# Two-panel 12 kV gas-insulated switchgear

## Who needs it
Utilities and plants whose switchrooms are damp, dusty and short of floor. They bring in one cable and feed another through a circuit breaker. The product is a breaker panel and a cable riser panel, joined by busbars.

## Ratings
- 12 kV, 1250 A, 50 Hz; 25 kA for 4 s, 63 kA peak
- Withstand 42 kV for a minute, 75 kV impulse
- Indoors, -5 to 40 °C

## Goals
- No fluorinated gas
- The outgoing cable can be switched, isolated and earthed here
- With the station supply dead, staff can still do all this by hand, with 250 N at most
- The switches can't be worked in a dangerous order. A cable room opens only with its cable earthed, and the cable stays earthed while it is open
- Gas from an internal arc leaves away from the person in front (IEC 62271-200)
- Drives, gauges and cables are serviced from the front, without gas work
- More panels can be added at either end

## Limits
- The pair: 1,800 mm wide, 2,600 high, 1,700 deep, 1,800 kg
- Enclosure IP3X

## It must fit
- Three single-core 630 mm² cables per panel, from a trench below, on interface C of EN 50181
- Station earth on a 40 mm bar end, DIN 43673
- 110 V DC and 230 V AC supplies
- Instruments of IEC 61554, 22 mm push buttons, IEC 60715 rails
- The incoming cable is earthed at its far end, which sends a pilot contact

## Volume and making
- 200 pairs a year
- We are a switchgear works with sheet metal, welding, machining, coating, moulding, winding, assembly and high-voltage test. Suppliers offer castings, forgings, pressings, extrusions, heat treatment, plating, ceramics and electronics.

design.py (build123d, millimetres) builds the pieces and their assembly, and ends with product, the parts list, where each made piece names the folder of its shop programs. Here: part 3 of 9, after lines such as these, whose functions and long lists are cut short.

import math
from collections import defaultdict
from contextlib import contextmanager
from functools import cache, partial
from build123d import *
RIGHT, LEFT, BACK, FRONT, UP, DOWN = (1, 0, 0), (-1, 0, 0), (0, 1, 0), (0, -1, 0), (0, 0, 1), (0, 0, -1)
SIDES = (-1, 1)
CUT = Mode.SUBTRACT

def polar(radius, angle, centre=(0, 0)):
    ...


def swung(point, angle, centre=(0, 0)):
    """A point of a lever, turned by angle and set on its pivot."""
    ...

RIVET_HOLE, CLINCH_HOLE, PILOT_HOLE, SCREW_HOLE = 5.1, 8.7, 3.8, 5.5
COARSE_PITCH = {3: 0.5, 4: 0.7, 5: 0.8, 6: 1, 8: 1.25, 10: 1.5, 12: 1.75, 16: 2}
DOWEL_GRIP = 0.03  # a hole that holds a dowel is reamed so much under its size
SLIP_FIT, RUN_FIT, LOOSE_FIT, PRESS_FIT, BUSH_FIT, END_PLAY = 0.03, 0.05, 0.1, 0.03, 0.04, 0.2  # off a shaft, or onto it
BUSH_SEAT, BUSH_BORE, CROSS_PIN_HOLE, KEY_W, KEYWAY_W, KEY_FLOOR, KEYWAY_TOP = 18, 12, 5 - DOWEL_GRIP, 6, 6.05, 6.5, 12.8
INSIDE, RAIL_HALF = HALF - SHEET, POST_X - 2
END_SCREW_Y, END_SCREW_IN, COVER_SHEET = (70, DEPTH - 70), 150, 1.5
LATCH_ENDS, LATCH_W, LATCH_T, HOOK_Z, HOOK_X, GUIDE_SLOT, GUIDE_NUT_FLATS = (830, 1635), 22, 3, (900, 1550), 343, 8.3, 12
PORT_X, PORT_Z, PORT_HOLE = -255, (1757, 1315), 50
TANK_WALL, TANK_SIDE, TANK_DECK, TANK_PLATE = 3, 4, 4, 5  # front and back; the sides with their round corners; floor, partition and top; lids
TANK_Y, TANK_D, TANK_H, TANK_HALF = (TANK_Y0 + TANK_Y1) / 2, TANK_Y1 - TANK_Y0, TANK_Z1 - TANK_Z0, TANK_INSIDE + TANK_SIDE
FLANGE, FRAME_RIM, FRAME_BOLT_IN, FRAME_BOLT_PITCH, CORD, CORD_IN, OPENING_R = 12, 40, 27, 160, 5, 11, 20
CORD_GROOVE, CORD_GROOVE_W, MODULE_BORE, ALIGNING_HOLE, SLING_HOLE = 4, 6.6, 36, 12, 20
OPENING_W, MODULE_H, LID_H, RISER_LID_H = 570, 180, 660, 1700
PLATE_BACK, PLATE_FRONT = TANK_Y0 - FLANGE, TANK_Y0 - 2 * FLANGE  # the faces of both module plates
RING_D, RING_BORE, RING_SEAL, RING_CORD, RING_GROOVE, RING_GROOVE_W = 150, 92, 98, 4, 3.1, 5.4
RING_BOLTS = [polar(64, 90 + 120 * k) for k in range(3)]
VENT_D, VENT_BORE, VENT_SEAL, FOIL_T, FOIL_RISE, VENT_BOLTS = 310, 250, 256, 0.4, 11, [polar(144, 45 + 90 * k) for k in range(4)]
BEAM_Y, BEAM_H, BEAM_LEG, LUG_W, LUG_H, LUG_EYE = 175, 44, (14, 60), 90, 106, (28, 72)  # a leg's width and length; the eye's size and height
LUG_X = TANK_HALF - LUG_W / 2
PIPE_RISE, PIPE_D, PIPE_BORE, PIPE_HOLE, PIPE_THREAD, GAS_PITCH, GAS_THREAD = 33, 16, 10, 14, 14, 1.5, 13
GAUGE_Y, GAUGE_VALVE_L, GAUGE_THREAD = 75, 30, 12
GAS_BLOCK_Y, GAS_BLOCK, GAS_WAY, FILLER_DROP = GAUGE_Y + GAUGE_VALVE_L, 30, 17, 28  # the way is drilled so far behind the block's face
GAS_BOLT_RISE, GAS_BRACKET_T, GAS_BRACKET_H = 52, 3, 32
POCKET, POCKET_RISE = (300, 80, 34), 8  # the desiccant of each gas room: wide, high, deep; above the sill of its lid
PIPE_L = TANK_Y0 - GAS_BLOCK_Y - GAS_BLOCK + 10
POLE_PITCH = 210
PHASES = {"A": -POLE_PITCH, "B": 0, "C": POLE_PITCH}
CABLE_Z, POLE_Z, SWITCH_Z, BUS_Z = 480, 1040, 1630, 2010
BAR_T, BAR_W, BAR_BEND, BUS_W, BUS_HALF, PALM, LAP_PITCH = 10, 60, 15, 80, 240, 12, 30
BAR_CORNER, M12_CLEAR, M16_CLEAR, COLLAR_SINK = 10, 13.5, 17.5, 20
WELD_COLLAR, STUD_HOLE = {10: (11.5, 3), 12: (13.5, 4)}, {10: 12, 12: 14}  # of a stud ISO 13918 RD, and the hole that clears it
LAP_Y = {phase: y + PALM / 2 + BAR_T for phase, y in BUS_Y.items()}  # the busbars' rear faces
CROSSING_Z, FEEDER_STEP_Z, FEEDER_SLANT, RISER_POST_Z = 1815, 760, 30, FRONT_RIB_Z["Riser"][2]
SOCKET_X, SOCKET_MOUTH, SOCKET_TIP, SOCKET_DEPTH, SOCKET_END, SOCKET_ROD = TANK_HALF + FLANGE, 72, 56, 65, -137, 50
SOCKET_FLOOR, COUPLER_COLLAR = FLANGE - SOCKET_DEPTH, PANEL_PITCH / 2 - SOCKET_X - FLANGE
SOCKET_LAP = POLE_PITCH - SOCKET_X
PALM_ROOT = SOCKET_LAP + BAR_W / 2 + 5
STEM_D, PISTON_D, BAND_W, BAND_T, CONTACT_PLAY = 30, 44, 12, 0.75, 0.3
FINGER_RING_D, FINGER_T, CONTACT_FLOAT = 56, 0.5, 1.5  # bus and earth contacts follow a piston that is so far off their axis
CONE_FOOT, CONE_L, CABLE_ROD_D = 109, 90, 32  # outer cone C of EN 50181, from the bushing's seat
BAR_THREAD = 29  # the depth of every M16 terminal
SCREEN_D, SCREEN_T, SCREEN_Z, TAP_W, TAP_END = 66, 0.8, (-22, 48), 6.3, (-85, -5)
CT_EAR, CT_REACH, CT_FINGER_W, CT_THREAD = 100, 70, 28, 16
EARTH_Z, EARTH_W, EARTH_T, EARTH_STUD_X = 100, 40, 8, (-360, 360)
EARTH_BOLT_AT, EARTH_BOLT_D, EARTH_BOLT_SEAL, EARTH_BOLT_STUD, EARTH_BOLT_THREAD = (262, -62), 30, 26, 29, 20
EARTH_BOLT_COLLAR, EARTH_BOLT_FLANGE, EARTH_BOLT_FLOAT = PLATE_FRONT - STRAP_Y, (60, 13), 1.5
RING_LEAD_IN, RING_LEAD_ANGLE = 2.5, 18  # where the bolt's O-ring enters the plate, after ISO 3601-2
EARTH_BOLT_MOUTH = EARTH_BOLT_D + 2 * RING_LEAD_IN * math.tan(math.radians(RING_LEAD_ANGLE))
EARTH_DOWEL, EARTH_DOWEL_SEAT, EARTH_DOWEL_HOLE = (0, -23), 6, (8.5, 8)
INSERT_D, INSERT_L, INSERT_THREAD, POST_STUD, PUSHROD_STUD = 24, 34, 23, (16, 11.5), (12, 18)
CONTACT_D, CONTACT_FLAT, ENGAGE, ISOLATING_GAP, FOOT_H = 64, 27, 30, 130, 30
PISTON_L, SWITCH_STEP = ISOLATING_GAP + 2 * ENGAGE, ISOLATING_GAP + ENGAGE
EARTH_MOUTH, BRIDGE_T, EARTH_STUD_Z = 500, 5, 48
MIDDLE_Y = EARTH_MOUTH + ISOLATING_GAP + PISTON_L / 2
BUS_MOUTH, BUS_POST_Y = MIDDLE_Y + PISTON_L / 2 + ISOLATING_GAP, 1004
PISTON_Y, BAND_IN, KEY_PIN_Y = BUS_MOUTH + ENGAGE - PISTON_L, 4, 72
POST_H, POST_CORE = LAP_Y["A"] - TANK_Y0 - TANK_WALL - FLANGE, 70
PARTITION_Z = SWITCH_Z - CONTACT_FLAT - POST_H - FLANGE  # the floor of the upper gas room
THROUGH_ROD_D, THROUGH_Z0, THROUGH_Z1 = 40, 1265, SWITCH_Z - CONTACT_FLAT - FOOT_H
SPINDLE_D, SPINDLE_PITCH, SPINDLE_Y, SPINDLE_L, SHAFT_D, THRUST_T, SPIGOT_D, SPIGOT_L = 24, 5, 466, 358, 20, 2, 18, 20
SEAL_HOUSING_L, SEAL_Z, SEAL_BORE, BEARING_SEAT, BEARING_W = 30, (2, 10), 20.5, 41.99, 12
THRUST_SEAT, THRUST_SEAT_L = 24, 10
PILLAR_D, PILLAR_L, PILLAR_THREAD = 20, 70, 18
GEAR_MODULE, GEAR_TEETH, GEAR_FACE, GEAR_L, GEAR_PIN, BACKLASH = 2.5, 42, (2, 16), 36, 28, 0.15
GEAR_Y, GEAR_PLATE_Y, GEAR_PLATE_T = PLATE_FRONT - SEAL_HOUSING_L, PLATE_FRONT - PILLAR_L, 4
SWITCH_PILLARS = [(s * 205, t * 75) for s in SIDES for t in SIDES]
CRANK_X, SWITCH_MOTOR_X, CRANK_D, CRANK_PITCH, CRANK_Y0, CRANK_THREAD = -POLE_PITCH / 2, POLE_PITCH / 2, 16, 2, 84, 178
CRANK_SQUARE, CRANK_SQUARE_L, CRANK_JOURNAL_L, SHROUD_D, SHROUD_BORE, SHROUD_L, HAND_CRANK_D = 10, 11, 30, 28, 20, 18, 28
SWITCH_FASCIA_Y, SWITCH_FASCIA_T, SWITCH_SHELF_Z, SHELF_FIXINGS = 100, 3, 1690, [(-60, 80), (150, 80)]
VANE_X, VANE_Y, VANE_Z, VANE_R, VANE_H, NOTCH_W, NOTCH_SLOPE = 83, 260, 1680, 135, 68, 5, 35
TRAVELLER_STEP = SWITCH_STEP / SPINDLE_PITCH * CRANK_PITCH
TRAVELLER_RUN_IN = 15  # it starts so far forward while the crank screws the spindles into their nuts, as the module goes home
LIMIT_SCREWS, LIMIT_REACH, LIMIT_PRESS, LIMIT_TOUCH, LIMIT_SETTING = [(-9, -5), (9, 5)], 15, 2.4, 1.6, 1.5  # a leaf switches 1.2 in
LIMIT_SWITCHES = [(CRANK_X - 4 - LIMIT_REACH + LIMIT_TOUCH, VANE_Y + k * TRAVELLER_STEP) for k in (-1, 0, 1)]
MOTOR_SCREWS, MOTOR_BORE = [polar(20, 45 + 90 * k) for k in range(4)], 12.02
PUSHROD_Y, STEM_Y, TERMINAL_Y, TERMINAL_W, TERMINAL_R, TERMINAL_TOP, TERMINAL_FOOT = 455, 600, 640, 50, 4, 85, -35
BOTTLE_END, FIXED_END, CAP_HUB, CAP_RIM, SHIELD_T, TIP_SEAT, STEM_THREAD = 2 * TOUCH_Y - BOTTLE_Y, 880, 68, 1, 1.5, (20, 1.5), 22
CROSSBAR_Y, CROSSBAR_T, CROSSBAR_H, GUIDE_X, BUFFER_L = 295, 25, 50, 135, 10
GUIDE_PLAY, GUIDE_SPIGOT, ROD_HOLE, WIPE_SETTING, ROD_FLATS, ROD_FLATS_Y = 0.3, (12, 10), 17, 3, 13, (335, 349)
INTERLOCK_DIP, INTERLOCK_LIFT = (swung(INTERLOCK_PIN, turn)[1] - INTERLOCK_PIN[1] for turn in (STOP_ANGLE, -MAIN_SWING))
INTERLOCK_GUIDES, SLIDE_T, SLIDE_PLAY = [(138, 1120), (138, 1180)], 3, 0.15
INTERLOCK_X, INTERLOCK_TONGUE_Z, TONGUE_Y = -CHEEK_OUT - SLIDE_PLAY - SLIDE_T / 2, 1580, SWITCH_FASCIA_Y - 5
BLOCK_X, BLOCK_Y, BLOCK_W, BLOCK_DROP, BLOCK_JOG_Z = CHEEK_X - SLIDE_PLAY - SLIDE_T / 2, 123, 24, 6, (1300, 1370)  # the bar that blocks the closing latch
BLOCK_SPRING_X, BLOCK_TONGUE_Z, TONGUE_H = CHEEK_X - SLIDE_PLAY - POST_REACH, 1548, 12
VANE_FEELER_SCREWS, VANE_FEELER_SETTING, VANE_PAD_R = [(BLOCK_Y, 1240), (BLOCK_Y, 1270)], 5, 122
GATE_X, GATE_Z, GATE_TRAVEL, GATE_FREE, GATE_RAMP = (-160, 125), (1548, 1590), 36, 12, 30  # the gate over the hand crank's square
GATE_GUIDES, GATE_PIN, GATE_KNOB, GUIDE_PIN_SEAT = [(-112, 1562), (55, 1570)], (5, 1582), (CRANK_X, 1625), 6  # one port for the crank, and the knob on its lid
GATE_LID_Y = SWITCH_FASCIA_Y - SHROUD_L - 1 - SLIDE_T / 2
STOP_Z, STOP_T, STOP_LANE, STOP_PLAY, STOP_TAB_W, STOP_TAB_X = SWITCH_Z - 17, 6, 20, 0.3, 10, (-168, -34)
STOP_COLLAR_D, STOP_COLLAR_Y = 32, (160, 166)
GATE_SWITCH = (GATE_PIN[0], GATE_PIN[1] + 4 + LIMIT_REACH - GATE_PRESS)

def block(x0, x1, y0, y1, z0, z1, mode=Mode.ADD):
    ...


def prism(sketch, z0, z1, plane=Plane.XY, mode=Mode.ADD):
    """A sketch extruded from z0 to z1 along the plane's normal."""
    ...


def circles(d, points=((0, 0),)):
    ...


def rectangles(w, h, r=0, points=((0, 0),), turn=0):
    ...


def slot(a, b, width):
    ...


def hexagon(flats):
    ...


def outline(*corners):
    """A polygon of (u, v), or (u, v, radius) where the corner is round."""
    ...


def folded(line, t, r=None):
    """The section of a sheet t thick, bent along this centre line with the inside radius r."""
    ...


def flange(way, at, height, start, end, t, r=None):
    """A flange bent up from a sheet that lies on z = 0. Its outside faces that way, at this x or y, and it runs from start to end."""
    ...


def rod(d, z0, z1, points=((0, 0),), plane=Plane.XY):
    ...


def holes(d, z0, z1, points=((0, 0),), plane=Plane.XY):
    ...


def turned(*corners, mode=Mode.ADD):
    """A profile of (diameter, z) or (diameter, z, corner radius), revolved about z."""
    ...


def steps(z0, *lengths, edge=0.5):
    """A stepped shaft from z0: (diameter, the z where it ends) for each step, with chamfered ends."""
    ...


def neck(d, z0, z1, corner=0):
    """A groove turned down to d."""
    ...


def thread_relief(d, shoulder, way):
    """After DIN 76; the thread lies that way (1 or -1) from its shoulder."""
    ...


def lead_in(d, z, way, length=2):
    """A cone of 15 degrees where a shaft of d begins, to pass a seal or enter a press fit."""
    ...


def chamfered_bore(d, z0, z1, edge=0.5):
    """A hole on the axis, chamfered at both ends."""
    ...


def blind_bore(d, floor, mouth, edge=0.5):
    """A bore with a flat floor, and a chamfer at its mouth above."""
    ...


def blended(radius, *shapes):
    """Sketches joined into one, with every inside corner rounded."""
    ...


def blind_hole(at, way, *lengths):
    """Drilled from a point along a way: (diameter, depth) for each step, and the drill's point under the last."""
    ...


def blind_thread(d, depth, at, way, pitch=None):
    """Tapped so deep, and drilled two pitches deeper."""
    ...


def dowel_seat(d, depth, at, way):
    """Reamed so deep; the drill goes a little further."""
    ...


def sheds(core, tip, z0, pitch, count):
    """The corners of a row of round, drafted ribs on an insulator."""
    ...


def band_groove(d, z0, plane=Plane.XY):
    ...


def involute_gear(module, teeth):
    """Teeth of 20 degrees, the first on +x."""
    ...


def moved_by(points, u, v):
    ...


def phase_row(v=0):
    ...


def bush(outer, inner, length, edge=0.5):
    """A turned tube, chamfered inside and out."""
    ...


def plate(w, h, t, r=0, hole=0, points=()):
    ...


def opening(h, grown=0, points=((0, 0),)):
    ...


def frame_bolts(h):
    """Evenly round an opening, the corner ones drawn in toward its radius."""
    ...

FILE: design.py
@cache
def make_desiccant_pocket():
    """Welded inside a lid, open at the top; its slotted face is z = 0."""
    (w, h, deep), edge = POCKET, 2 * COVER_SHEET
    with BuildPart() as pocket:
        block(edge - w / 2, w / 2 - edge, edge, h, 0, COVER_SHEET)
        flange(FRONT, 0, deep, edge - w / 2, w / 2 - edge, COVER_SHEET)
        for way in (LEFT, RIGHT):
            flange(way, way[0] * w / 2, deep, edge, h, COVER_SHEET)
        prism(rectangles(8, h - 30, 3, [(24 * k, h / 2) for k in range(-5, 6)]), 0, COVER_SHEET, mode=CUT)
    return pocket.part


@cache
def make_desiccant_bag():
    w, h, deep = POCKET
    with BuildPart() as bag:
        prism(rectangles(h - 10, deep - 3, 10, [(COVER_SHEET + (h - 10) / 2, (deep + COVER_SHEET) / 2)]), 5 - w / 2, w / 2 - 5, Plane.YZ)
    return bag.part


@cache
def make_lifting_beam():
    """Welded across the top, and with its legs down both side walls. Its eyes stand through the roof, behind the header: the panel hangs on four."""
    (eye, eye_z), (leg_w, leg_l) = LUG_EYE, BEAM_LEG
    right = [(TANK_HALF, 0), (TANK_HALF, -leg_l), (TANK_HALF + leg_w, -leg_l, 4), (TANK_HALF + leg_w, BEAM_H / 2, 4), (TANK_HALF, BEAM_H - 4, 4),
             (TANK_HALF, LUG_H, 40), (TANK_HALF - LUG_W, LUG_H, 40), (TANK_HALF - LUG_W, BEAM_H, 4)]
    with BuildPart() as beam:
        prism(outline(*right, *[(-x, *rest) for x, *rest in right[::-1]]), -FLANGE / 2, FLANGE / 2)
        holes(eye, -FLANGE / 2, FLANGE / 2, [(s * LUG_X, eye_z) for s in SIDES])
    return beam.part


def tank_frame(h):
    """Welded on round an opening; the wall behind it closes its M8 holes."""
    with BuildPart() as frame:
        prism(opening(h, FRAME_RIM), 0, FLANGE)
        prism(opening(h, CORD_IN + CORD_GROOVE_W / 2), FLANGE - CORD_GROOVE, FLANGE, mode=CUT)
        prism(opening(h, CORD_IN - CORD_GROOVE_W / 2), 0, FLANGE)
        prism(opening(h), 0, FLANGE, mode=CUT)
        holes(8, 0, FLANGE, frame_bolts(h))
    return frame.part


@cache
def make_module_frame():
    return tank_frame(MODULE_H)


@cache
def make_lid_frame():
    return tank_frame(LID_H)


@cache
def make_riser_lid_frame():
    return tank_frame(RISER_LID_H)


def frame_seal(h):
    path = opening(h, CORD_IN).wire()
    with BuildPart() as seal:
        sweep(Plane(path @ 0, z_dir=path % 0) * circles(CORD), path)
    return seal.part


@cache
def make_module_seal():
    return frame_seal(MODULE_H)


@cache
def make_lid_seal():
    return frame_seal(LID_H)


@cache
def make_riser_lid_seal():
    return frame_seal(RISER_LID_H)


def bolted_plate(h, t, bolt_hole=9):
    prism(opening(h, FRAME_RIM), 0, t)
    holes(bolt_hole, 0, t, frame_bolts(h))


def hoisted_lid(h):
    """It hangs by its ear while the bolts are started."""
    top = h / 2 + FRAME_RIM
    with BuildPart() as lid:
        bolted_plate(h, TANK_PLATE)
        prism(outline((-60, top), (60, top), (0, top + 3.5 * SLING_HOLE, 28)), 0, TANK_PLATE)
        holes(SLING_HOLE, 0, TANK_PLATE, [(0, top + 1.25 * SLING_HOLE)])
    return lid.part


@cache
def make_tank_lid():
    return hoisted_lid(LID_H)


@cache
def make_riser_lid():
    return hoisted_lid(RISER_LID_H)


@cache
def make_module_plate():
    """Carries the breaker: poles in the gas, drive in the air. The seats of rods and guide posts are bored in one set-up."""
    with BuildPart() as base:
        bolted_plate(MODULE_H, FLANGE)
        holes(MODULE_BORE, 0, FLANGE, phase_row())
        holes(GUIDE_SPIGOT[0], 0, FLANGE, [(s * GUIDE_X, 0) for s in SIDES])
    return base.part


@cache
def make_disconnector_plate():
    """Slung by its pillars, it floats on its bolts until the pistons run freely into the earth contacts, and is then tightened."""
    with BuildPart() as base:
        bolted_plate(MODULE_H, FLANGE, ALIGNING_HOLE)
        holes(MODULE_BORE, 0, FLANGE, phase_row())
        holes(EARTH_BOLT_D, 0, FLANGE, [EARTH_BOLT_AT])
        with Locations((*EARTH_BOLT_AT, FLANGE - RING_LEAD_IN / 2)):
            Cone(EARTH_BOLT_D / 2, EARTH_BOLT_MOUTH / 2, RING_LEAD_IN, mode=CUT)  # the O-ring's lead-in, both edges polished round
        holes(8 - DOWEL_GRIP, FLANGE - EARTH_DOWEL_SEAT, FLANGE, moved_by([EARTH_DOWEL], *EARTH_BOLT_AT))
    return base.part


def sealed_port(bore, seal, bolts, x=0):
    """In a flange: a bore, the groove of its O-ring, and its M8 holes."""
    holes(seal + RING_CORD + RING_GROOVE_W, FLANGE - RING_GROOVE, FLANGE, [(x, 0)])
    rod(seal + RING_CORD - RING_GROOVE_W, 0, FLANGE, [(x, 0)])
    holes(bore, 0, FLANGE, [(x, 0)])
    holes(8, 0, FLANGE, moved_by(bolts, x, 0))


def three_seats():
    return blended(10, circles(RING_D, phase_row()), rectangles(2 * POLE_PITCH, 40))


@cache
def make_seat_plate():
    """Keeps the seats of three bushings in one plane and at their pitch."""
    with BuildPart() as seats:
        prism(three_seats(), 0, FLANGE)
        for x in PHASES.values():
            sealed_port(RING_BORE, RING_SEAL, RING_BOLTS, x)
    return seats.part


@cache
def make_seat_ring():
    with BuildPart() as ring:
        rod(VENT_D, 0, FLANGE)
        sealed_port(VENT_BORE, VENT_SEAL, VENT_BOLTS)
    return ring.part


@cache
def make_bursting_disc():
    """490 cm2: the gas of a 25 kA arc leaves before it passes 1.5 bar. Its dome bulges toward the gas, down to just above z = 0, and snaps through."""
    rim = VENT_BORE / 2
    with BuildPart() as disc:
        with BuildSketch(Plane.XZ):
            with BuildLine():
                for z in (FLANGE, FLANGE - FOIL_T):
                    TangentArc((0, z - FOIL_RISE), (rim, z), tangent=(1, 0))
                Polyline((rim, FLANGE), (VENT_D / 2, FLANGE), (VENT_D / 2, 0), (rim, 0), (rim, FLANGE - FOIL_T))
                Line((0, FLANGE - FOIL_RISE), (0, FLANGE - FOIL_RISE - FOIL_T))
            make_face()
        revolve(axis=Axis.Z)
        holes(9, 0, FLANGE, VENT_BOLTS)
    return disc.part


@cache
def make_gas_pipe():
    """Spigoted into the tank's wall and welded at z = 0; its other end is screwed into the gas block with an anaerobic sealant."""
    with BuildPart() as pipe:
        turned((PIPE_BORE, -TANK_WALL), (PIPE_HOLE - 0.3, -TANK_WALL), (PIPE_HOLE - 0.3, 0), (PIPE_D, 0), (PIPE_D, PIPE_L - 1), (PIPE_D - 2, PIPE_L), (PIPE_BORE, PIPE_L))
    return pipe.part


@cache
def make_gas_block():
    """The pipe enters from behind, the gauge's valve from the front, the filling valve from below."""
    filler = (0, -FILLER_DROP, -GAS_WAY)
    with BuildPart() as manifold:
        block(-GAS_BLOCK / 2, GAS_BLOCK / 2, -FILLER_DROP, GAS_BOLT_RISE + 12, -GAS_BLOCK, 0)
        holes(8, -GAS_BLOCK, 0, [(0, GAS_BOLT_RISE)])
        blind_thread(12, GAS_THREAD, (0, 0, 0), DOWN, GAS_PITCH)
        blind_thread(PIPE_D, GAS_THREAD, (0, PIPE_RISE, -GAS_BLOCK), UP, GAS_PITCH)
        blind_thread(12, GAS_THREAD, filler, BACK, GAS_PITCH)
        blind_hole(filler, BACK, (8, FILLER_DROP + PIPE_RISE - 3))
    return manifold.part


@cache
def make_gas_bracket():
    """Spot-welded to the hinge wall, it holds a gas block against the filling hose. Its wide hole lets the pipe stand as it was welded."""
    wall, face = GAS_BRACKET_T / 2 - INSIDE, GAS_BLOCK_Y - GAS_BRACKET_T / 2
    with BuildPart() as bracket:
        prism(folded([(wall, face + 80), (wall, face), (PORT_X + GAS_BLOCK / 2, face)], GAS_BRACKET_T), -GAS_BRACKET_H / 2, GAS_BRACKET_H / 2)
        holes(ALIGNING_HOLE, -GAS_BLOCK_Y, 0, [(PORT_X, 0)], Plane.XZ)
    return bracket.part


@cache
def make_gauge_valve():
    """The gauge's spigot holds it open; it closes as the gauge is unscrewed."""
    with BuildPart() as valve:
        rod(12, -10, 0)
        prism(hexagon(19), 0, GAUGE_VALVE_L)
        holes(12, GAUGE_VALVE_L - GAUGE_THREAD, GAUGE_VALVE_L)
    return valve.part


@cache
def make_density_gauge():
    with BuildPart() as gauge:
        turned((0, -10), (12, -10), (12, 0), (16, 0), (16, 8), (63, 8), (63, 32), (57, 32), (57, 30), (0, 30))
        prism(hexagon(19), 0, 8)
        prism(slot((0, 0), polar(22, 60), 2), 30, 31)
    return gauge.part


@cache
def make_filling_coupling():
    with BuildPart() as coupling:
        steps(-10, (12, 0), (16, 20), (22, 34))
        prism(hexagon(19), 0, 8)
    return coupling.part


@cache
def make_pillar():
    with BuildPart() as pillar:
        steps(0, (PILLAR_D, PILLAR_L))
        blind_thread(8, PILLAR_THREAD, (0, 0, PILLAR_L), DOWN)
    return pillar.part


# ---------------------------------------------------------------- Bushings, posts and bars. A bushing's seat is z = 0.


@cache
def make_bus_socket():
    """Resin covers the conductor up to its palm: 130 mm through the gas to the wall."""
    with BuildPart() as socket:
        turned((SOCKET_ROD, SOCKET_END), (66, SOCKET_END, 5), *sheds(66, 84, -120, 24, 2), (66, -78, 5), (88, SOCKET_FLOOR, 20), (90, 0),
               (RING_D, 0), (RING_D, FLANGE, 2), (SOCKET_MOUTH, FLANGE), (SOCKET_TIP, SOCKET_FLOOR), (SOCKET_ROD, SOCKET_FLOOR))
        holes(9, 0, FLANGE, RING_BOLTS)
    return socket.part


def socket_conductor_blank():
    end, bore = SOCKET_LAP - BAR_W / 2, STEM_D + CONTACT_PLAY
    with BuildPart() as blank:
        turned((0, end), (SOCKET_ROD, end, 4), (SOCKET_ROD, SOCKET_FLOOR), (bore, SOCKET_FLOOR, 1), (bore, SOCKET_FLOOR - ENGAGE), (0, SOCKET_FLOOR - ENGAGE))
        band_groove(STEM_D, SOCKET_FLOOR - BAND_IN - BAND_W)
    return blank.part


@cache
def make_socket_conductor():
    with BuildPart() as conductor:
        add(socket_conductor_blank())
        for s in SIDES:
            block(s * PALM / 2, s * SOCKET_ROD, -SOCKET_ROD, SOCKET_ROD, SOCKET_LAP - BAR_W, PALM_ROOT, CUT)
        holes(M12_CLEAR, -PALM, PALM, [(0, SOCKET_LAP + s * LAP_PITCH / 2) for s in SIDES], Plane.YZ)
    return conductor.part


@cache
def make_coupler_pin():
    half = COUPLER_COLLAR + SOCKET_DEPTH + ENGAGE - 2
    with BuildPart() as pin:
        steps(-half, (STEM_D, half), edge=2)
    return pin.part


@cache
def make_coupler_sleeve():
    """Moulded on its pin; both cones are 1 mm larger than the sockets that squeeze them."""
    half = [(96, COUPLER_COLLAR), (SOCKET_MOUTH + 1, COUPLER_COLLAR), (SOCKET_TIP + 1, COUPLER_COLLAR + SOCKET_DEPTH), (STEM_D, COUPLER_COLLAR + SOCKET_DEPTH)]
    with BuildPart() as sleeve:
        turned(*half, *[(d, -z) for d, z in half[::-1]])
    return sleeve.part

@cache
def make_end_plug():
    with BuildPart() as plug:
        turned((0, SOCKET_FLOOR), (SOCKET_TIP + 1, SOCKET_FLOOR, 2), (SOCKET_MOUTH + 1, FLANGE), (0, FLANGE))
    return plug.part


@cache
def make_plug_cap():
    """Presses the three end plugs home."""
    with BuildPart() as cap:
        prism(three_seats(), 0, 4)
        for x in PHASES.values():
            holes(9, 0, 4, moved_by(RING_BOLTS, x, 0))
    return cap.part


def contact_band(d):
    """Its louvres stand 0.04 into the rod that they press on."""
    with BuildPart() as band:
        rod(d + 2 * BAND_T, 0, BAND_W)
        holes(d - 0.08, 0, BAND_W)
        block(-2.5, 2.5, 0, d, 0, BAND_W, CUT)
    return band.part


@cache
def make_stem_contact_band():
    return contact_band(STEM_D)


@cache
def make_piston_contact_band():
    return contact_band(PISTON_D)


@cache
def make_finger_ring():
    """A strip of bowed fingers, curled into its groove. They press on the piston all round, wherever it lies in the contact's wide bore."""
    foot, crown = (FINGER_RING_D - FINGER_T) / 2, (PISTON_D - 0.08 + FINGER_T) / 2
    half = [(foot, 0), (foot, 1.2), (crown, BAND_W / 2 - 1)]
    with BuildPart() as ring:
        revolve(Plane.XZ * folded([*half, *[(r, BAND_W - z) for r, z in half[::-1]]], FINGER_T), Axis.Z)
        block(-2.5, 2.5, 0, FINGER_RING_D, 0, BAND_W, CUT)
    return ring.part


@cache
def make_bushing_screen():
    """20 pF to the rod, for the voltage indicator. Its tail leaves the flange as a tab 6.3 x 0.8 of DIN 46244."""
    (tip, jog), middle = TAP_END, -(SCREEN_D + SCREEN_T) / 2
    with BuildPart() as screen:
        revolve(Plane.XZ * rectangles(SCREEN_T, SCREEN_Z[1] - SCREEN_Z[0], points=[(middle, sum(SCREEN_Z) / 2)]), -Axis.Z, 330)
        prism(folded([(middle, 0), (middle, jog), (tip, jog)], SCREEN_T), (FLANGE - TAP_W) / 2, (FLANGE + TAP_W) / 2)
    return screen.part


@cache
def make_cable_bushing():
    """Outer cone C of EN 50181, on a neck for the ring transformer."""
    tip = CONE_FOOT + CONE_L
    with BuildPart() as bushing:
        turned((CABLE_ROD_D, -170), (60, -170, 6), *sheds(60, 86, -145, 26, 4), (60, -45, 5), (90, -25, 5), (90, 0), (RING_D, 0), (RING_D, FLANGE, 2), (88, FLANGE, 3),
               (86, CONE_FOOT - 12, 3), (70, CONE_FOOT - 12), (70, CONE_FOOT), (56, CONE_FOOT), (46, tip), (CABLE_ROD_D, tip))
        add(make_bushing_screen(), mode=CUT)
        holes(9, 0, FLANGE, RING_BOLTS)
    return bushing.part


def bushing_rod(d, z0, z1):
    with BuildPart() as conductor:
        rod(d, z0, z1)
        blind_thread(16, BAR_THREAD, (0, 0, z0), UP)
        blind_thread(16, BAR_THREAD, (0, 0, z1), DOWN)
    return conductor.part


@cache
def make_cable_bushing_rod():
    return bushing_rod(CABLE_ROD_D, PLATE_BACK - LAP_Y["A"], CONE_FOOT + CONE_L)


@cache
def make_partition_bushing():
    low, high = THROUGH_Z0 + 8 - PARTITION_Z - FLANGE, THROUGH_Z1 - 3 - PARTITION_Z - FLANGE
    with BuildPart() as bushing:
        turned((THROUGH_ROD_D, low), (64, low, 6), *sheds(64, 88, -122, 26, 3), (64, -48, 5), (90, -28, 5), (90, 0), (RING_D, 0), (RING_D, FLANGE, 2),
               (84, FLANGE, 3), (64, 40, 5), *sheds(64, 92, 64, 26, 3), (64, high, 6), (THROUGH_ROD_D, high))
        holes(9, 0, FLANGE, RING_BOLTS)
    return bushing.part


@cache
def make_partition_rod():
    return bushing_rod(THROUGH_ROD_D, THROUGH_Z0 - PARTITION_Z - FLANGE, THROUGH_Z1 - PARTITION_Z - FLANGE)


def insert_body():
    """Knurled for the resin's grip, and rounded where the field is strongest."""
    with BuildPart() as body:
        turned((0, -INSERT_L), (INSERT_D, -INSERT_L, 5), (INSERT_D, 0), (0, 0))
    return body.part


def cast_stud(d, reach):
    """An insert with a stud; the relief of its thread is buried in the resin."""
    shoulder = -1 - 2 * COARSE_PITCH[d]
    with BuildPart() as stud:
        turned((0, -INSERT_L), (INSERT_D, -INSERT_L, 5), (INSERT_D, shoulder), (d, shoulder), (d, reach - 1.2), (d - 2.4, reach), (0, reach))
        thread_relief(d, shoulder, 1)
    return stud.part


@cache
def make_post_stud():
    """M16: the 30 kN with which a short circuit prises a post off its rail are 230 MPa in the relief."""
    return cast_stud(*POST_STUD)


@cache
def make_pushrod_stud():
    return cast_stud(*PUSHROD_STUD)


def ribbed_insulator(length, core, tip, count, foot, head):
    with BuildPart() as insulator:
        turned((0, 0), (core, 0, 2), *sheds(core, tip, length / 2 - 12 * (count - 1), 24, count), (core, length, 2), (0, length))
        add([Rot(X=180) * foot, Pos(Z=length) * head], mode=CUT)
    return insulator.part


@cache
def make_post_insulator():
    return ribbed_insulator(POST_H, POST_CORE, POST_CORE + 24, 6, make_post_stud(), insert_body())


@cache
def make_cast_insert():
    with BuildPart() as insert:
        add(insert_body())
        blind_thread(12, INSERT_THREAD, (0, 0, 0), DOWN)
    return insert.part


def lap_holes(middles, v):
    return [(x + s * LAP_PITCH / 2, v) for x in middles for s in SIDES]


@cache
def make_busbar():
    return plate(2 * BUS_HALF, BUS_W, BAR_T, BAR_CORNER, M12_CLEAR, lap_holes(PHASES.values(), 0))


@cache
def make_nut_plate():
    """Takes both bolts of a lap, where no spanner reaches a nut, and shows the field no corners."""
    pair = lap_holes([0], 0)
    with BuildPart() as nuts:
        prism(slot(*pair, 28), 0, FLANGE)
        holes(12, 0, FLANGE, pair)
    return nuts.part


def upright_run(y0, z0, y1, z1, step_z, lower, upper, bend=90):
    """A bar whose front face climbs from (y0, z0), its origin, to (y1, z1), and steps across at step_z by two such bends; lower and upper are each leg's holes as (diameter, x, z).
    Returns its centre line as (y, z), and each leg's holes as (diameter, point in the middle of the copper)."""
    low, high, near, far = -BAR_W / 2, z1 - z0 + BAR_W / 2, BAR_T / 2, y1 - y0 + BAR_T / 2
    climb = round((far - near) / 2 / math.tan(math.radians(bend)), 6)
    step = [(near, step_z - z0 - climb), (far, step_z - z0 + climb)] if y1 != y0 else []
    return [(near, low), *step, (far, high)], [[(d, (x, y, z - z0)) for d, x, z in leg] for y, leg in ((near, lower), (far, upper))]


BUS_LAP = [(M12_CLEAR, *p) for p in lap_holes([0], BUS_Z)]
DROPPERS = {phase: upright_run(LAP_Y["C"], SWITCH_Z, y, BUS_Z, CROSSING_Z, [(M16_CLEAR, 0, SWITCH_Z)], BUS_LAP) for phase, y in LAP_Y.items()}
RISER_BARS = {phase: upright_run(LAP_Y["A"], CABLE_Z, y, BUS_Z, CROSSING_Z, [(M16_CLEAR, 0, CABLE_Z), (M12_CLEAR, 0, RISER_POST_Z)], BUS_LAP) for phase, y in LAP_Y.items()}
FEEDER_BAR = upright_run(LAP_Y["A"], CABLE_Z, FIXED_END, POLE_Z, FEEDER_STEP_Z, [(M16_CLEAR, 0, CABLE_Z)], [(M16_CLEAR, 0, POLE_Z)], FEEDER_SLANT)
LINK_ENDS = [(0, BAR_T / 2), (MIDDLE_Y - TERMINAL_Y, THROUGH_Z0 - POLE_Z - TERMINAL_TOP - BAR_T / 2)]


def link_run(low, high, beyond=25):
    """Likewise for a level bar between two holes."""
    middle = (low[0] + high[0]) / 2
    return [(low[0] - beyond, low[1]), (middle, low[1]), (middle, high[1]), (high[0] + beyond, high[1])], [[(M16_CLEAR, (0, *end))] for end in (low, high)]


POLE_LINK = link_run(*LINK_ENDS)


def branch_bar(line, drilled):
    """Copper 60 x 10, bent on the flat, with round corners at its ends."""
    along, through, face = (Axis.Z, Axis.Y, BACK) if line[0][0] == line[1][0] else (Axis.Y, Axis.Z, UP)
    with BuildPart() as bar:
        prism(folded(line, BAR_T, BAR_BEND), -BAR_W / 2, BAR_W / 2, Plane.YZ)
        ends = bar.edges().filter_by(through).group_by(along)
        fillet(ends[0] + ends[-1], BAR_CORNER)
        for d, point in drilled[0] + drilled[1]:
            holes(d, -BAR_T, BAR_T, plane=Plane(point, z_dir=face))
    return bar.part


@cache
def make_dropper_a():
    return branch_bar(*DROPPERS["A"])


@cache
def make_dropper_b():
    return branch_bar(*DROPPERS["B"])


@cache
def make_dropper_c():
    return branch_bar(*DROPPERS["C"])


@cache
def make_riser_bar_a():
    return branch_bar(*RISER_BARS["A"])


@cache
def make_riser_bar_b():
    return branch_bar(*RISER_BARS["B"])


@cache
def make_riser_bar_c():
    return branch_bar(*RISER_BARS["C"])


@cache
def make_feeder_bar():
    return branch_bar(*FEEDER_BAR)


@cache
def make_pole_link():
    """From the pole's upper terminal to the partition bushing."""
    return branch_bar(*POLE_LINK)


def ring_section(inner, outer, half, r, mode=Mode.ADD):
    turned(*[(d, z, r) if r else (d, z) for d, z in ((inner, -half), (outer, -half), (outer, half), (inner, half))], mode=mode)


CT_TURNS, CT_WIRE, CT_LEADS = 250, 1.6, polar(66, 125)
CT_CORE, CT_WINDING = (116, 148, 22, 0), (106, 158, 27, 4)  # bore, outside, half height, corner


@cache
def make_transformer_core():
    with BuildPart() as core:
        ring_section(*CT_CORE)
    return core.part


@cache
def make_transformer_winding():
    """1250/5 A."""
    with BuildPart() as winding:
        ring_section(*CT_WINDING)
        ring_section(*CT_CORE, mode=CUT)
        holes(8, 0, 35, [CT_LEADS])  # where its two ends come out
    return winding.part


@cache
def make_transformer_casting():
    with BuildPart() as casting:
        prism(slot((0, -CT_EAR), (0, CT_EAR), 28), 0, 20)
        holes(120, 0, 20)
        ring_section(94, 170, 35, 4)
        ring_section(*CT_WINDING, mode=CUT)
        holes(8, 20, 35, [CT_LEADS])
        holes(9, 0, 20, [(0, s * CT_EAR) for s in SIDES])
    return casting.part


# ---------------------------------------------------------------- Three-position disconnector

CONTACT_BORE, FLOATING_BORE = PISTON_D + CONTACT_PLAY, PISTON_D + 2 * CONTACT_FLOAT
FOOT_SEAT, FOOT_ACCESS, FOOT_HOLE, FOOT_FLOOR, BUS_SCREW_SEAT, BUS_SCREW_ROOM, BUS_FLAT_END = 56, 32, 18, 13, 6, 20, -18
EARTH_FLANGE, EARTH_FLANGE_T, EARTH_THROAT = 120, 10, 34
PISTON_BORE, PISTON_NUT_D, PISTON_GROOVE = 26, 32, (6.2, 3)


@cache
def make_middle_contact():
    half = PISTON_L / 2
    with BuildPart() as contact:
        turned((CONTACT_BORE, -half, 1), (CONTACT_D, -half, 7), (CONTACT_D, half, 7), (CONTACT_BORE, half, 1))
        band_groove(PISTON_D, BAND_IN - half)
        band_groove(PISTON_D, half - BAND_IN - BAND_W)
        block(-30, 30, -CONTACT_D, -CONTACT_FLAT, -FOOT_SEAT / 2, FOOT_SEAT / 2, CUT)
        holes(FOOT_ACCESS, -CONTACT_D, CONTACT_D, plane=Plane.XZ)  # the foot's screw goes in through here
        holes(6 - DOWEL_GRIP, -CONTACT_D, 0, [(0, s * KEY_PIN_Y) for s in SIDES], Plane.XZ)
    return contact.part


@cache
def make_contact_foot():
    with BuildPart() as foot:
        turned((FOOT_HOLE, 0), (50, 0, 3), (50, FOOT_H, 1), (FOOT_ACCESS, FOOT_H), (FOOT_ACCESS, FOOT_FLOOR), (FOOT_HOLE, FOOT_FLOOR))
    return foot.part


def bus_contact_blank():
    end = BUS_MOUTH - LAP_Y["C"]
    with BuildPart() as blank:
        turned((0, end), (CONTACT_D, end, 4), (CONTACT_D, 0, 6), (FLOATING_BORE, 0, 2), (FLOATING_BORE, -ENGAGE), (0, -ENGAGE))
        holes(FINGER_RING_D, -BAND_IN - BAND_W, -BAND_IN)
        blind_thread(16, BAR_THREAD, (0, 0, end), UP)
    return blank.part


@cache
def make_bus_contact():
    """Its mouth is z = 0, and the dropper bolts to its far end."""
    screw = [(0, BUS_MOUTH - BUS_POST_Y)]
    with BuildPart() as contact:
        add(bus_contact_blank())
        block(-30, 30, -CONTACT_D, -CONTACT_FLAT, BUS_MOUTH - LAP_Y["C"], BUS_FLAT_END, CUT)
        holes(M12_CLEAR, -CONTACT_D, CONTACT_D, screw, Plane.XZ)
        holes(BUS_SCREW_ROOM, -CONTACT_D, -BUS_SCREW_SEAT, screw, Plane.XZ)
    return contact.part


@cache
def make_earth_contact():
    length = EARTH_MOUTH - PLATE_BACK - BRIDGE_T
    with BuildPart() as contact:
        turned((EARTH_THROAT, 0), (EARTH_FLANGE, 0, 0.5), (EARTH_FLANGE, EARTH_FLANGE_T, 2), (CONTACT_D, EARTH_FLANGE_T, 2), (CONTACT_D, length, 6),
               (FLOATING_BORE, length, 2), (FLOATING_BORE, length - ENGAGE), (EARTH_THROAT, length - ENGAGE))
        holes(FINGER_RING_D, length - BAND_IN - BAND_W, length - BAND_IN)
        holes(STUD_HOLE[10], 0, EARTH_FLANGE_T, [(0, s * EARTH_STUD_Z) for s in SIDES])
    return contact.part


@cache
def make_earth_bridge():
    """The star point of the three earth contacts, with an ear for the earthing bolt."""
    bolt = [(-EARTH_BOLT_AT[0], EARTH_BOLT_AT[1])]
    with BuildPart() as bridge:
        prism(blended(5, rectangles(2 * POLE_PITCH + EARTH_FLANGE, EARTH_FLANGE, 10), circles(36, bolt)), 0, BRIDGE_T)
        holes(44, 0, BRIDGE_T, phase_row())
        holes(STUD_HOLE[10], 0, BRIDGE_T, phase_row(EARTH_STUD_Z) + phase_row(-EARTH_STUD_Z))
        holes(M12_CLEAR, 0, BRIDGE_T, bolt)
    return bridge.part


@cache
def make_earthing_bolt():
    """Takes the star point out of the gas in copper, 400 mm2 at its O-ring. The plate's face is z = 0: the flange stands off it, so that the end
    is drawn onto the bridge whatever the plate's thickness. A dowel in the flange keeps it from turning."""
    (flange, top), (across, deep) = EARTH_BOLT_FLANGE, EARTH_DOWEL_HOLE
    with BuildPart() as bolt:
        steps(-FLANGE, (EARTH_BOLT_D - LOOSE_FIT, EARTH_BOLT_FLOAT), (flange, top), (EARTH_W, EARTH_BOLT_COLLAR), (16, EARTH_BOLT_COLLAR + EARTH_BOLT_STUD), edge=1.2)
        neck(EARTH_BOLT_SEAL, -FLANGE / 2 - 1.7, -FLANGE / 2 + 1.7)
        thread_relief(16, EARTH_BOLT_COLLAR, 1)
        blind_thread(12, EARTH_BOLT_THREAD, (0, 0, -FLANGE), UP)
        blind_hole((*EARTH_DOWEL, EARTH_BOLT_FLOAT), UP, (across, deep))
    return bolt.part


@cache
def make_contact_piston():
    wide, deep = PISTON_GROOVE
    with BuildPart() as piston:
        turned((PISTON_NUT_D, 0, 0.5), (PISTON_D, 0, 2), (PISTON_D, PISTON_L, 3), (PISTON_BORE, PISTON_L, 2), (PISTON_BORE, ENGAGE), (PISTON_NUT_D, ENGAGE))
        block(-wide / 2, wide / 2, PISTON_D / 2 - deep, PISTON_D, 0, PISTON_L, CUT)  # two pins in this groove keep it from turning
    return piston.part


@cache
def make_piston_nut():
    return bush(PISTON_NUT_D + BUSH_FIT, SPINDLE_D, ENGAGE)


@cache
def make_insulating_spindle():
    with BuildPart() as spindle:
        turned((0, -SPIGOT_L), (SPIGOT_D - RUN_FIT, -SPIGOT_L, 1), (SPIGOT_D - RUN_FIT, 0), (SPINDLE_D, 0), (SPINDLE_D, SPINDLE_L - 3), (SPINDLE_D - 6, SPINDLE_L), (0, SPINDLE_L))
        holes(CROSS_PIN_HOLE, -15, 15, [(0, -SPIGOT_L / 2)], Plane.YZ)
    return spindle.part


@cache
def make_spindle_shaft():
    """The mouth for the insulating spindle is z = 0."""
    gear, head = GEAR_Y - SPINDLE_Y, PLATE_BACK + THRUST_T + END_PLAY / 2 - SPINDLE_Y
    with BuildPart() as shaft:
        steps(gear - GEAR_L, (SHAFT_D - SLIP_FIT, gear), (SHAFT_D + 0.01, head), (30, 0))
        lead_in(SHAFT_D - SLIP_FIT, gear - GEAR_L, 1, 3)
        blind_bore(SPIGOT_D, -SPIGOT_L - 1, 0)
        holes(CROSS_PIN_HOLE, -15, 15, [(0, -SPIGOT_L / 2), (0, gear - GEAR_PIN)], Plane.YZ)
    return shaft.part


@cache
def make_thrust_bush():
    """The spindle's second bearing, in the gas; its flange takes the push of closing."""
    with BuildPart() as piece:
        steps(1 - THRUST_SEAT_L, (THRUST_SEAT + BUSH_FIT, 0), (32, THRUST_T))
        chamfered_bore(SHAFT_D + LOOSE_FIT, 1 - THRUST_SEAT_L, THRUST_T)
    return piece.part


@cache
def make_seal_housing():
    """Welded into a module plate: two O-rings on the shaft, then a bearing 6004 or a bush."""
    floor = SEAL_HOUSING_L - BEARING_W
    with BuildPart() as housing:
        steps(-FLANGE, (MODULE_BORE - LOOSE_FIT, 0), (56, SEAL_HOUSING_L))
        turned((0, -FLANGE), (THRUST_SEAT + 1, -FLANGE), (THRUST_SEAT, 0.5 - FLANGE), (THRUST_SEAT, THRUST_SEAT_L - FLANGE), (0, THRUST_SEAT_L - FLANGE), mode=CUT)
        chamfered_bore(SEAL_BORE, THRUST_SEAT_L - FLANGE, floor - 1)
        holes(34, floor - 1, floor)  # clears the inner ring
        blind_bore(BEARING_SEAT, floor, SEAL_HOUSING_L)
        for z in SEAL_Z:
            holes(24.1, z - 1.7, z + 1.7)
    return housing.part


def train_gear(bore, hub):
    with BuildPart() as gear:
        prism(involute_gear(GEAR_MODULE, GEAR_TEETH), *GEAR_FACE)
        steps(0, (26, GEAR_FACE[0]), (hub, GEAR_L))
        chamfered_bore(bore, 0, GEAR_L)
        holes(CROSS_PIN_HOLE, -hub, hub, [(0, GEAR_PIN)], Plane.YZ)
    return gear.part


@cache
def make_spindle_gear():
    return train_gear(SHAFT_D, 32)


@cache
def make_idler_gear():
    return train_gear(MOTOR_BORE, 30)


def motor_seat(z0, z1, at, plane=Plane.XY):
    holes(28.2, z0, z1, [at], plane)
    holes(5.5, z0, z1, moved_by(MOTOR_SCREWS, *at), plane)


@cache
def make_gear_plate():
    with BuildPart() as carrier:
        prism(rectangles(540, 190, 10), 0, GEAR_PLATE_T)
        holes(9, 0, GEAR_PLATE_T, SWITCH_PILLARS)
        holes(BUSH_SEAT, 0, GEAR_PLATE_T, [(CRANK_X, 0)])
        holes(RIVET_HOLE, 0, GEAR_PLATE_T, SHELF_FIXINGS)
        motor_seat(0, GEAR_PLATE_T, (SWITCH_MOTOR_X, 0))
        stop_slots(STOP_TAB_X, GEAR_PLATE_T)
    return carrier.part


SWITCH_DRIVE_Y = (SWITCH_FASCIA_Y + SWITCH_FASCIA_T, GEAR_PLATE_Y - GEAR_PLATE_T)  # the room between fascia and gear plate
FASCIA_PILLAR_FLATS, FASCIA_PILLAR_THREAD, BUSH_L, BUSH_FLANGE = 17, 14, 8, 3.8
CRANK_SHOULDER = GEAR_PLATE_Y - BUSH_L - END_PLAY / 2 - CRANK_Y0
TRAVELLER_W, TRAVELLER_L, TRAVELLER_TOP, TRAVELLER_PIN_Z, VANE_BORE = 28, 24, 28, 13, 8


@cache
def make_fascia_pillar():
    length = SWITCH_DRIVE_Y[1] - SWITCH_DRIVE_Y[0]
    with BuildPart() as pillar:
        prism(hexagon(FASCIA_PILLAR_FLATS), 0, length)
        steps(-GEAR_PLATE_T - FASCIA_PILLAR_THREAD, (8, 2), edge=0.9)
        thread_relief(8, 0, -1)
        blind_thread(6, FASCIA_PILLAR_THREAD, (0, 0, length), DOWN)
    return pillar.part


@cache
def make_disconnector_fascia():
    with BuildPart() as fascia:
        prism(rectangles(440, 230, 6, [(0, 10)]), 0, SWITCH_FASCIA_T)
        holes(6.6, 0, SWITCH_FASCIA_T, SWITCH_PILLARS)
        holes(5.5, 0, SWITCH_FASCIA_T, SHELF_FIXINGS)
        holes(BUSH_SEAT, 0, SWITCH_FASCIA_T, [(CRANK_X, 0)])
        prism(rectangles(40, 48, 2, [(VANE_X, 19)]), 0, SWITCH_FASCIA_T, mode=CUT)
        holes(GUIDE_PIN_SEAT, 0, SWITCH_FASCIA_T, moved_by(GATE_GUIDES, 0, -SWITCH_Z))
        holes(3, 0, SWITCH_FASCIA_T, moved_by([(u, -v) for u, v in LIMIT_SCREWS], GATE_SWITCH[0], GATE_SWITCH[1] - SWITCH_Z))
        prism(slot(*[(GATE_PIN[0] + s * GATE_TRAVEL, GATE_PIN[1] - SWITCH_Z) for s in SIDES], 10), 0, SWITCH_FASCIA_T, mode=CUT)
        stop_slots(STOP_TAB_X[:1], SWITCH_FASCIA_T)
        # Guides of both bars; the close one takes the side thrust of the gate's ramp
        for x, z, low, high, play in ((VANE_X, BLOCK_TONGUE_Z, -BLOCK_DROP, 0, 0.4), (INTERLOCK_X, INTERLOCK_TONGUE_Z, INTERLOCK_DIP, INTERLOCK_LIFT, 4)):
            prism(rectangles(SLIDE_T + play, TONGUE_H + round(high - low) + 6, 1, [(x, round(z + (low + high) / 2) - SWITCH_Z)]), 0, SWITCH_FASCIA_T, mode=CUT)
    return fascia.part


@cache
def make_flanged_bush():
    with BuildPart() as piece:
        steps(-BUSH_L, (BUSH_SEAT + BUSH_FIT, 0), (24, BUSH_FLANGE))
        chamfered_bore(BUSH_BORE, -BUSH_L, BUSH_FLANGE)
    return piece.part


@cache
def make_crank_shroud():
    """The crank shaft's front bearing; its tube lets nothing but the hand crank reach the square."""
    with BuildPart() as shroud:
        steps(-BUSH_L, (BUSH_SEAT + BUSH_FIT, 0), (SHROUD_D, SHROUD_L))
        chamfered_bore(BUSH_BORE, -BUSH_L, BUSH_FLANGE)
        blind_bore(SHROUD_BORE, BUSH_FLANGE, SHROUD_L)
    return shroud.part


@cache
def make_crank_gate():
    """The selector, in the panel's coordinates. In the middle it covers the square and the motor may run. Slid to the left it lets the hand crank
    work between bus and isolated, to the right between isolated and earth; its fork moves the stop plate. Its ramps press the blocking bar
    right down before its notch has left the interlock bar's way: the closed breaker locks the gate, and the open gate the breaker."""
    (left, right), (low, high) = GATE_X, GATE_Z
    back, lid = SWITCH_FASCIA_Y - SLIDE_PLAY, GATE_LID_Y
    crest, floor, notch = BLOCK_TONGUE_Z + TONGUE_H / 2 + 0.2, INTERLOCK_TONGUE_Z - TONGUE_H, SLIDE_T / 2 + GATE_FREE
    ramp, fork, tip = SLIDE_T / 2 + (crest - low) / math.tan(math.radians(GATE_RAMP)), STOP_TAB_X[0], STOP_Z + STOP_T + 3
    with BuildPart() as gate:
        prism(outline((left, low, 3), (VANE_X - ramp, low), (VANE_X - SLIDE_T / 2, crest), (VANE_X + SLIDE_T / 2, crest), (VANE_X + ramp, low), (right, low, 3), (right, high, 3),
                      (INTERLOCK_X + notch, high), (INTERLOCK_X + notch, floor, 2), (INTERLOCK_X - notch, floor, 2), (INTERLOCK_X - notch, high),
                      (fork + 11, high, 3), (fork + 11, tip, 2), (fork - 11, tip, 2), (fork - 11, floor, 3), (left, floor, 3)), -back, SLIDE_T - back, Plane.XZ)
        prism(rectangles(STOP_TAB_W + 2 * SLIDE_PLAY, 2 * (tip - STOP_Z + 2), 1, [(fork, tip)]), -back, 0, Plane.XZ, CUT)
        prism(folded([(back - SLIDE_T / 2, high), (back - SLIDE_T / 2, high + 14), (lid, high + 14), (lid, SWITCH_Z + SHROUD_D / 2)], SLIDE_T),
              CRANK_X - SHROUD_D / 2, CRANK_X + SHROUD_D / 2, Plane.YZ)
        for x, z in GATE_GUIDES:
            prism(slot(*[(x + s * (GATE_TRAVEL - SLIDE_PLAY), z) for s in SIDES], GUIDE_SLOT), -back, 0, Plane.XZ, CUT)
        holes(8 - DOWEL_GRIP, -back, 0, [GATE_PIN, GATE_KNOB], Plane.XZ)
    return gate.part


@cache
def make_gate_knob():
    with BuildPart() as knob:
        turned((0, -SLIDE_T), (7.4, -SLIDE_T), (8, 0.3 - SLIDE_T), (8, 0), (14, 0), (14, 20, 4), (0, 20))
    return knob.part


def stop_slots(tabs, t):
    prism(rectangles(STOP_TAB_W + 2 * GATE_TRAVEL, STOP_T + 2 * STOP_PLAY, points=[(x, STOP_Z + STOP_T / 2 - SWITCH_Z) for x in tabs]), 0, t, mode=CUT)


@cache
def make_stop_plate():
    """Seen from above, in the panel's coordinates; its tabs slide in fascia and gear plate. Driven by the motor, the traveller's foot runs along its middle lane.
    Each side lane ends at the isolated position, and only there can the plate be slid from one to the other. The crank shaft's collar takes the thrust."""
    (front, rear), (near, far) = SWITCH_DRIVE_Y, STOP_COLLAR_Y
    wide, foot = GATE_TRAVEL + STOP_COLLAR_D / 2, TRAVELLER_L / 2 + STOP_PLAY
    left, right, first, last = STOP_TAB_X[0] - STOP_TAB_W / 2, CRANK_X + wide + 30, VANE_Y - TRAVELLER_STEP - foot - 2, VANE_Y + TRAVELLER_STEP + foot + 2
    horn = left - 2 * GATE_TRAVEL - 5  # its edges always reach past the slots
    lanes = [(-STOP_LANE, far), (STOP_LANE, far), (STOP_LANE, first), (wide, first, 2), (wide, VANE_Y + foot, 2), (STOP_LANE, VANE_Y + foot),
             (STOP_LANE, last, 2), (-wide, last, 2), (-wide, VANE_Y - foot, 2), (-STOP_LANE, VANE_Y - foot)]
    with BuildPart() as stop_plate:
        prism(outline((horn, front + 1, 3), (CRANK_X + 9, front + 1, 3), (CRANK_X + 9, near - 17, 3), (right - 26, near - 17, 3), (right, near, 3),
                      (right, rear - 1, 3), (horn, rear - 1, 3), (horn, last, 3), (left, last, 3), (left, front + 13, 3), (horn, front + 13, 3)), 0, STOP_T)
        block(left, left + STOP_TAB_W, SWITCH_FASCIA_Y - 6, front + 1, 0, STOP_T)
        prism(rectangles(STOP_TAB_W, 12, points=[(x, rear) for x in STOP_TAB_X]), 0, STOP_T)
        prism(outline(*[(CRANK_X + u, *rest) for u, *rest in lanes]), 0, STOP_T, mode=CUT)
        block(CRANK_X - wide, CRANK_X + wide, near - STOP_PLAY, far + STOP_PLAY, 0, STOP_T, CUT)
    return stop_plate.part


def guide_pin(t, head_d):
    """A slot in sheet t thick runs under its head; its shoulder is z = 0."""
    head = t + 2 * SLIDE_PLAY
    with BuildPart() as pin:
        steps(-3, (GUIDE_PIN_SEAT + PRESS_FIT, 0), (GUIDE_SLOT - 2 * SLIDE_PLAY, head), (head_d, head + 2), edge=0.3)
    return pin.part


@cache
def make_guide_pin():
    return guide_pin(SLIDE_T, 14)


@cache
def make_crank_shaft():
    """A square for the hand crank, a collar for the stop plate, and an M16 thread for the traveller."""
    journal = BUSH_BORE - RUN_FIT
    with BuildPart() as shaft:
        steps(0, (journal, GEAR_Y - 14 - CRANK_Y0))
        steps(CRANK_JOURNAL_L, (CRANK_D, CRANK_SHOULDER), edge=1)
        steps(STOP_COLLAR_Y[0] - CRANK_Y0, (STOP_COLLAR_D, STOP_COLLAR_Y[1] - CRANK_Y0))
        thread_relief(CRANK_D, STOP_COLLAR_Y[1] - CRANK_Y0, 1)
        for turn in range(0, 360, 90):
            prism(rectangles(4, BUSH_BORE, points=[polar(CRANK_SQUARE / 2 + 2, turn)], turn=turn), 0, CRANK_SQUARE_L, mode=CUT)
        holes(CROSS_PIN_HOLE, -8, 8, [(0, GEAR_Y - GEAR_PIN - CRANK_Y0)], Plane.XZ)
    return shaft.part


@cache
def make_traveller():
    with BuildPart() as traveller:
        block(-TRAVELLER_W / 2, TRAVELLER_W / 2, STOP_Z - SWITCH_Z, TRAVELLER_TOP, -TRAVELLER_L / 2, TRAVELLER_L / 2)
        holes(CRANK_D, -TRAVELLER_L / 2, TRAVELLER_L / 2)
        dowel_seat(8, TRAVELLER_TOP - TRAVELLER_PIN_Z, (0, TRAVELLER_TOP, 0), FRONT)
    return traveller.part


@cache
def make_switch_shelf():
    """Its slot keeps the traveller from turning; it carries the limit switches and the position vane."""
    y0, y1 = (y - VANE_Y for y in SWITCH_DRIVE_Y)
    fixings = moved_by(SHELF_FIXINGS, 0, SWITCH_Z - SWITCH_SHELF_Z)
    with BuildPart() as shelf:
        prism(folded([(y0 + 1.5, 32), (y0 + 1.5, 1.5), (y1 - 1.5, 1.5), (y1 - 1.5, 32)], 3), -150, 170, Plane.YZ)
        prism(slot((CRANK_X, -TRAVELLER_STEP - TRAVELLER_RUN_IN), (CRANK_X, TRAVELLER_STEP - 0.1), 8.2), 0, 3, mode=CUT)
        holes(6, 0, 3, [(VANE_X, 0), (VANE_X, -VANE_PAD_R)])
        holes(3, 0, 3, [swung(p, -90, (x, y - VANE_Y)) for x, y in LIMIT_SWITCHES for p in LIMIT_SCREWS])
        holes(RIVET_HOLE, -y1, 3 - y1, fixings, Plane.XZ)
        holes(5, -y0 - 3, -y0, fixings, Plane.XZ)
    return shelf.part
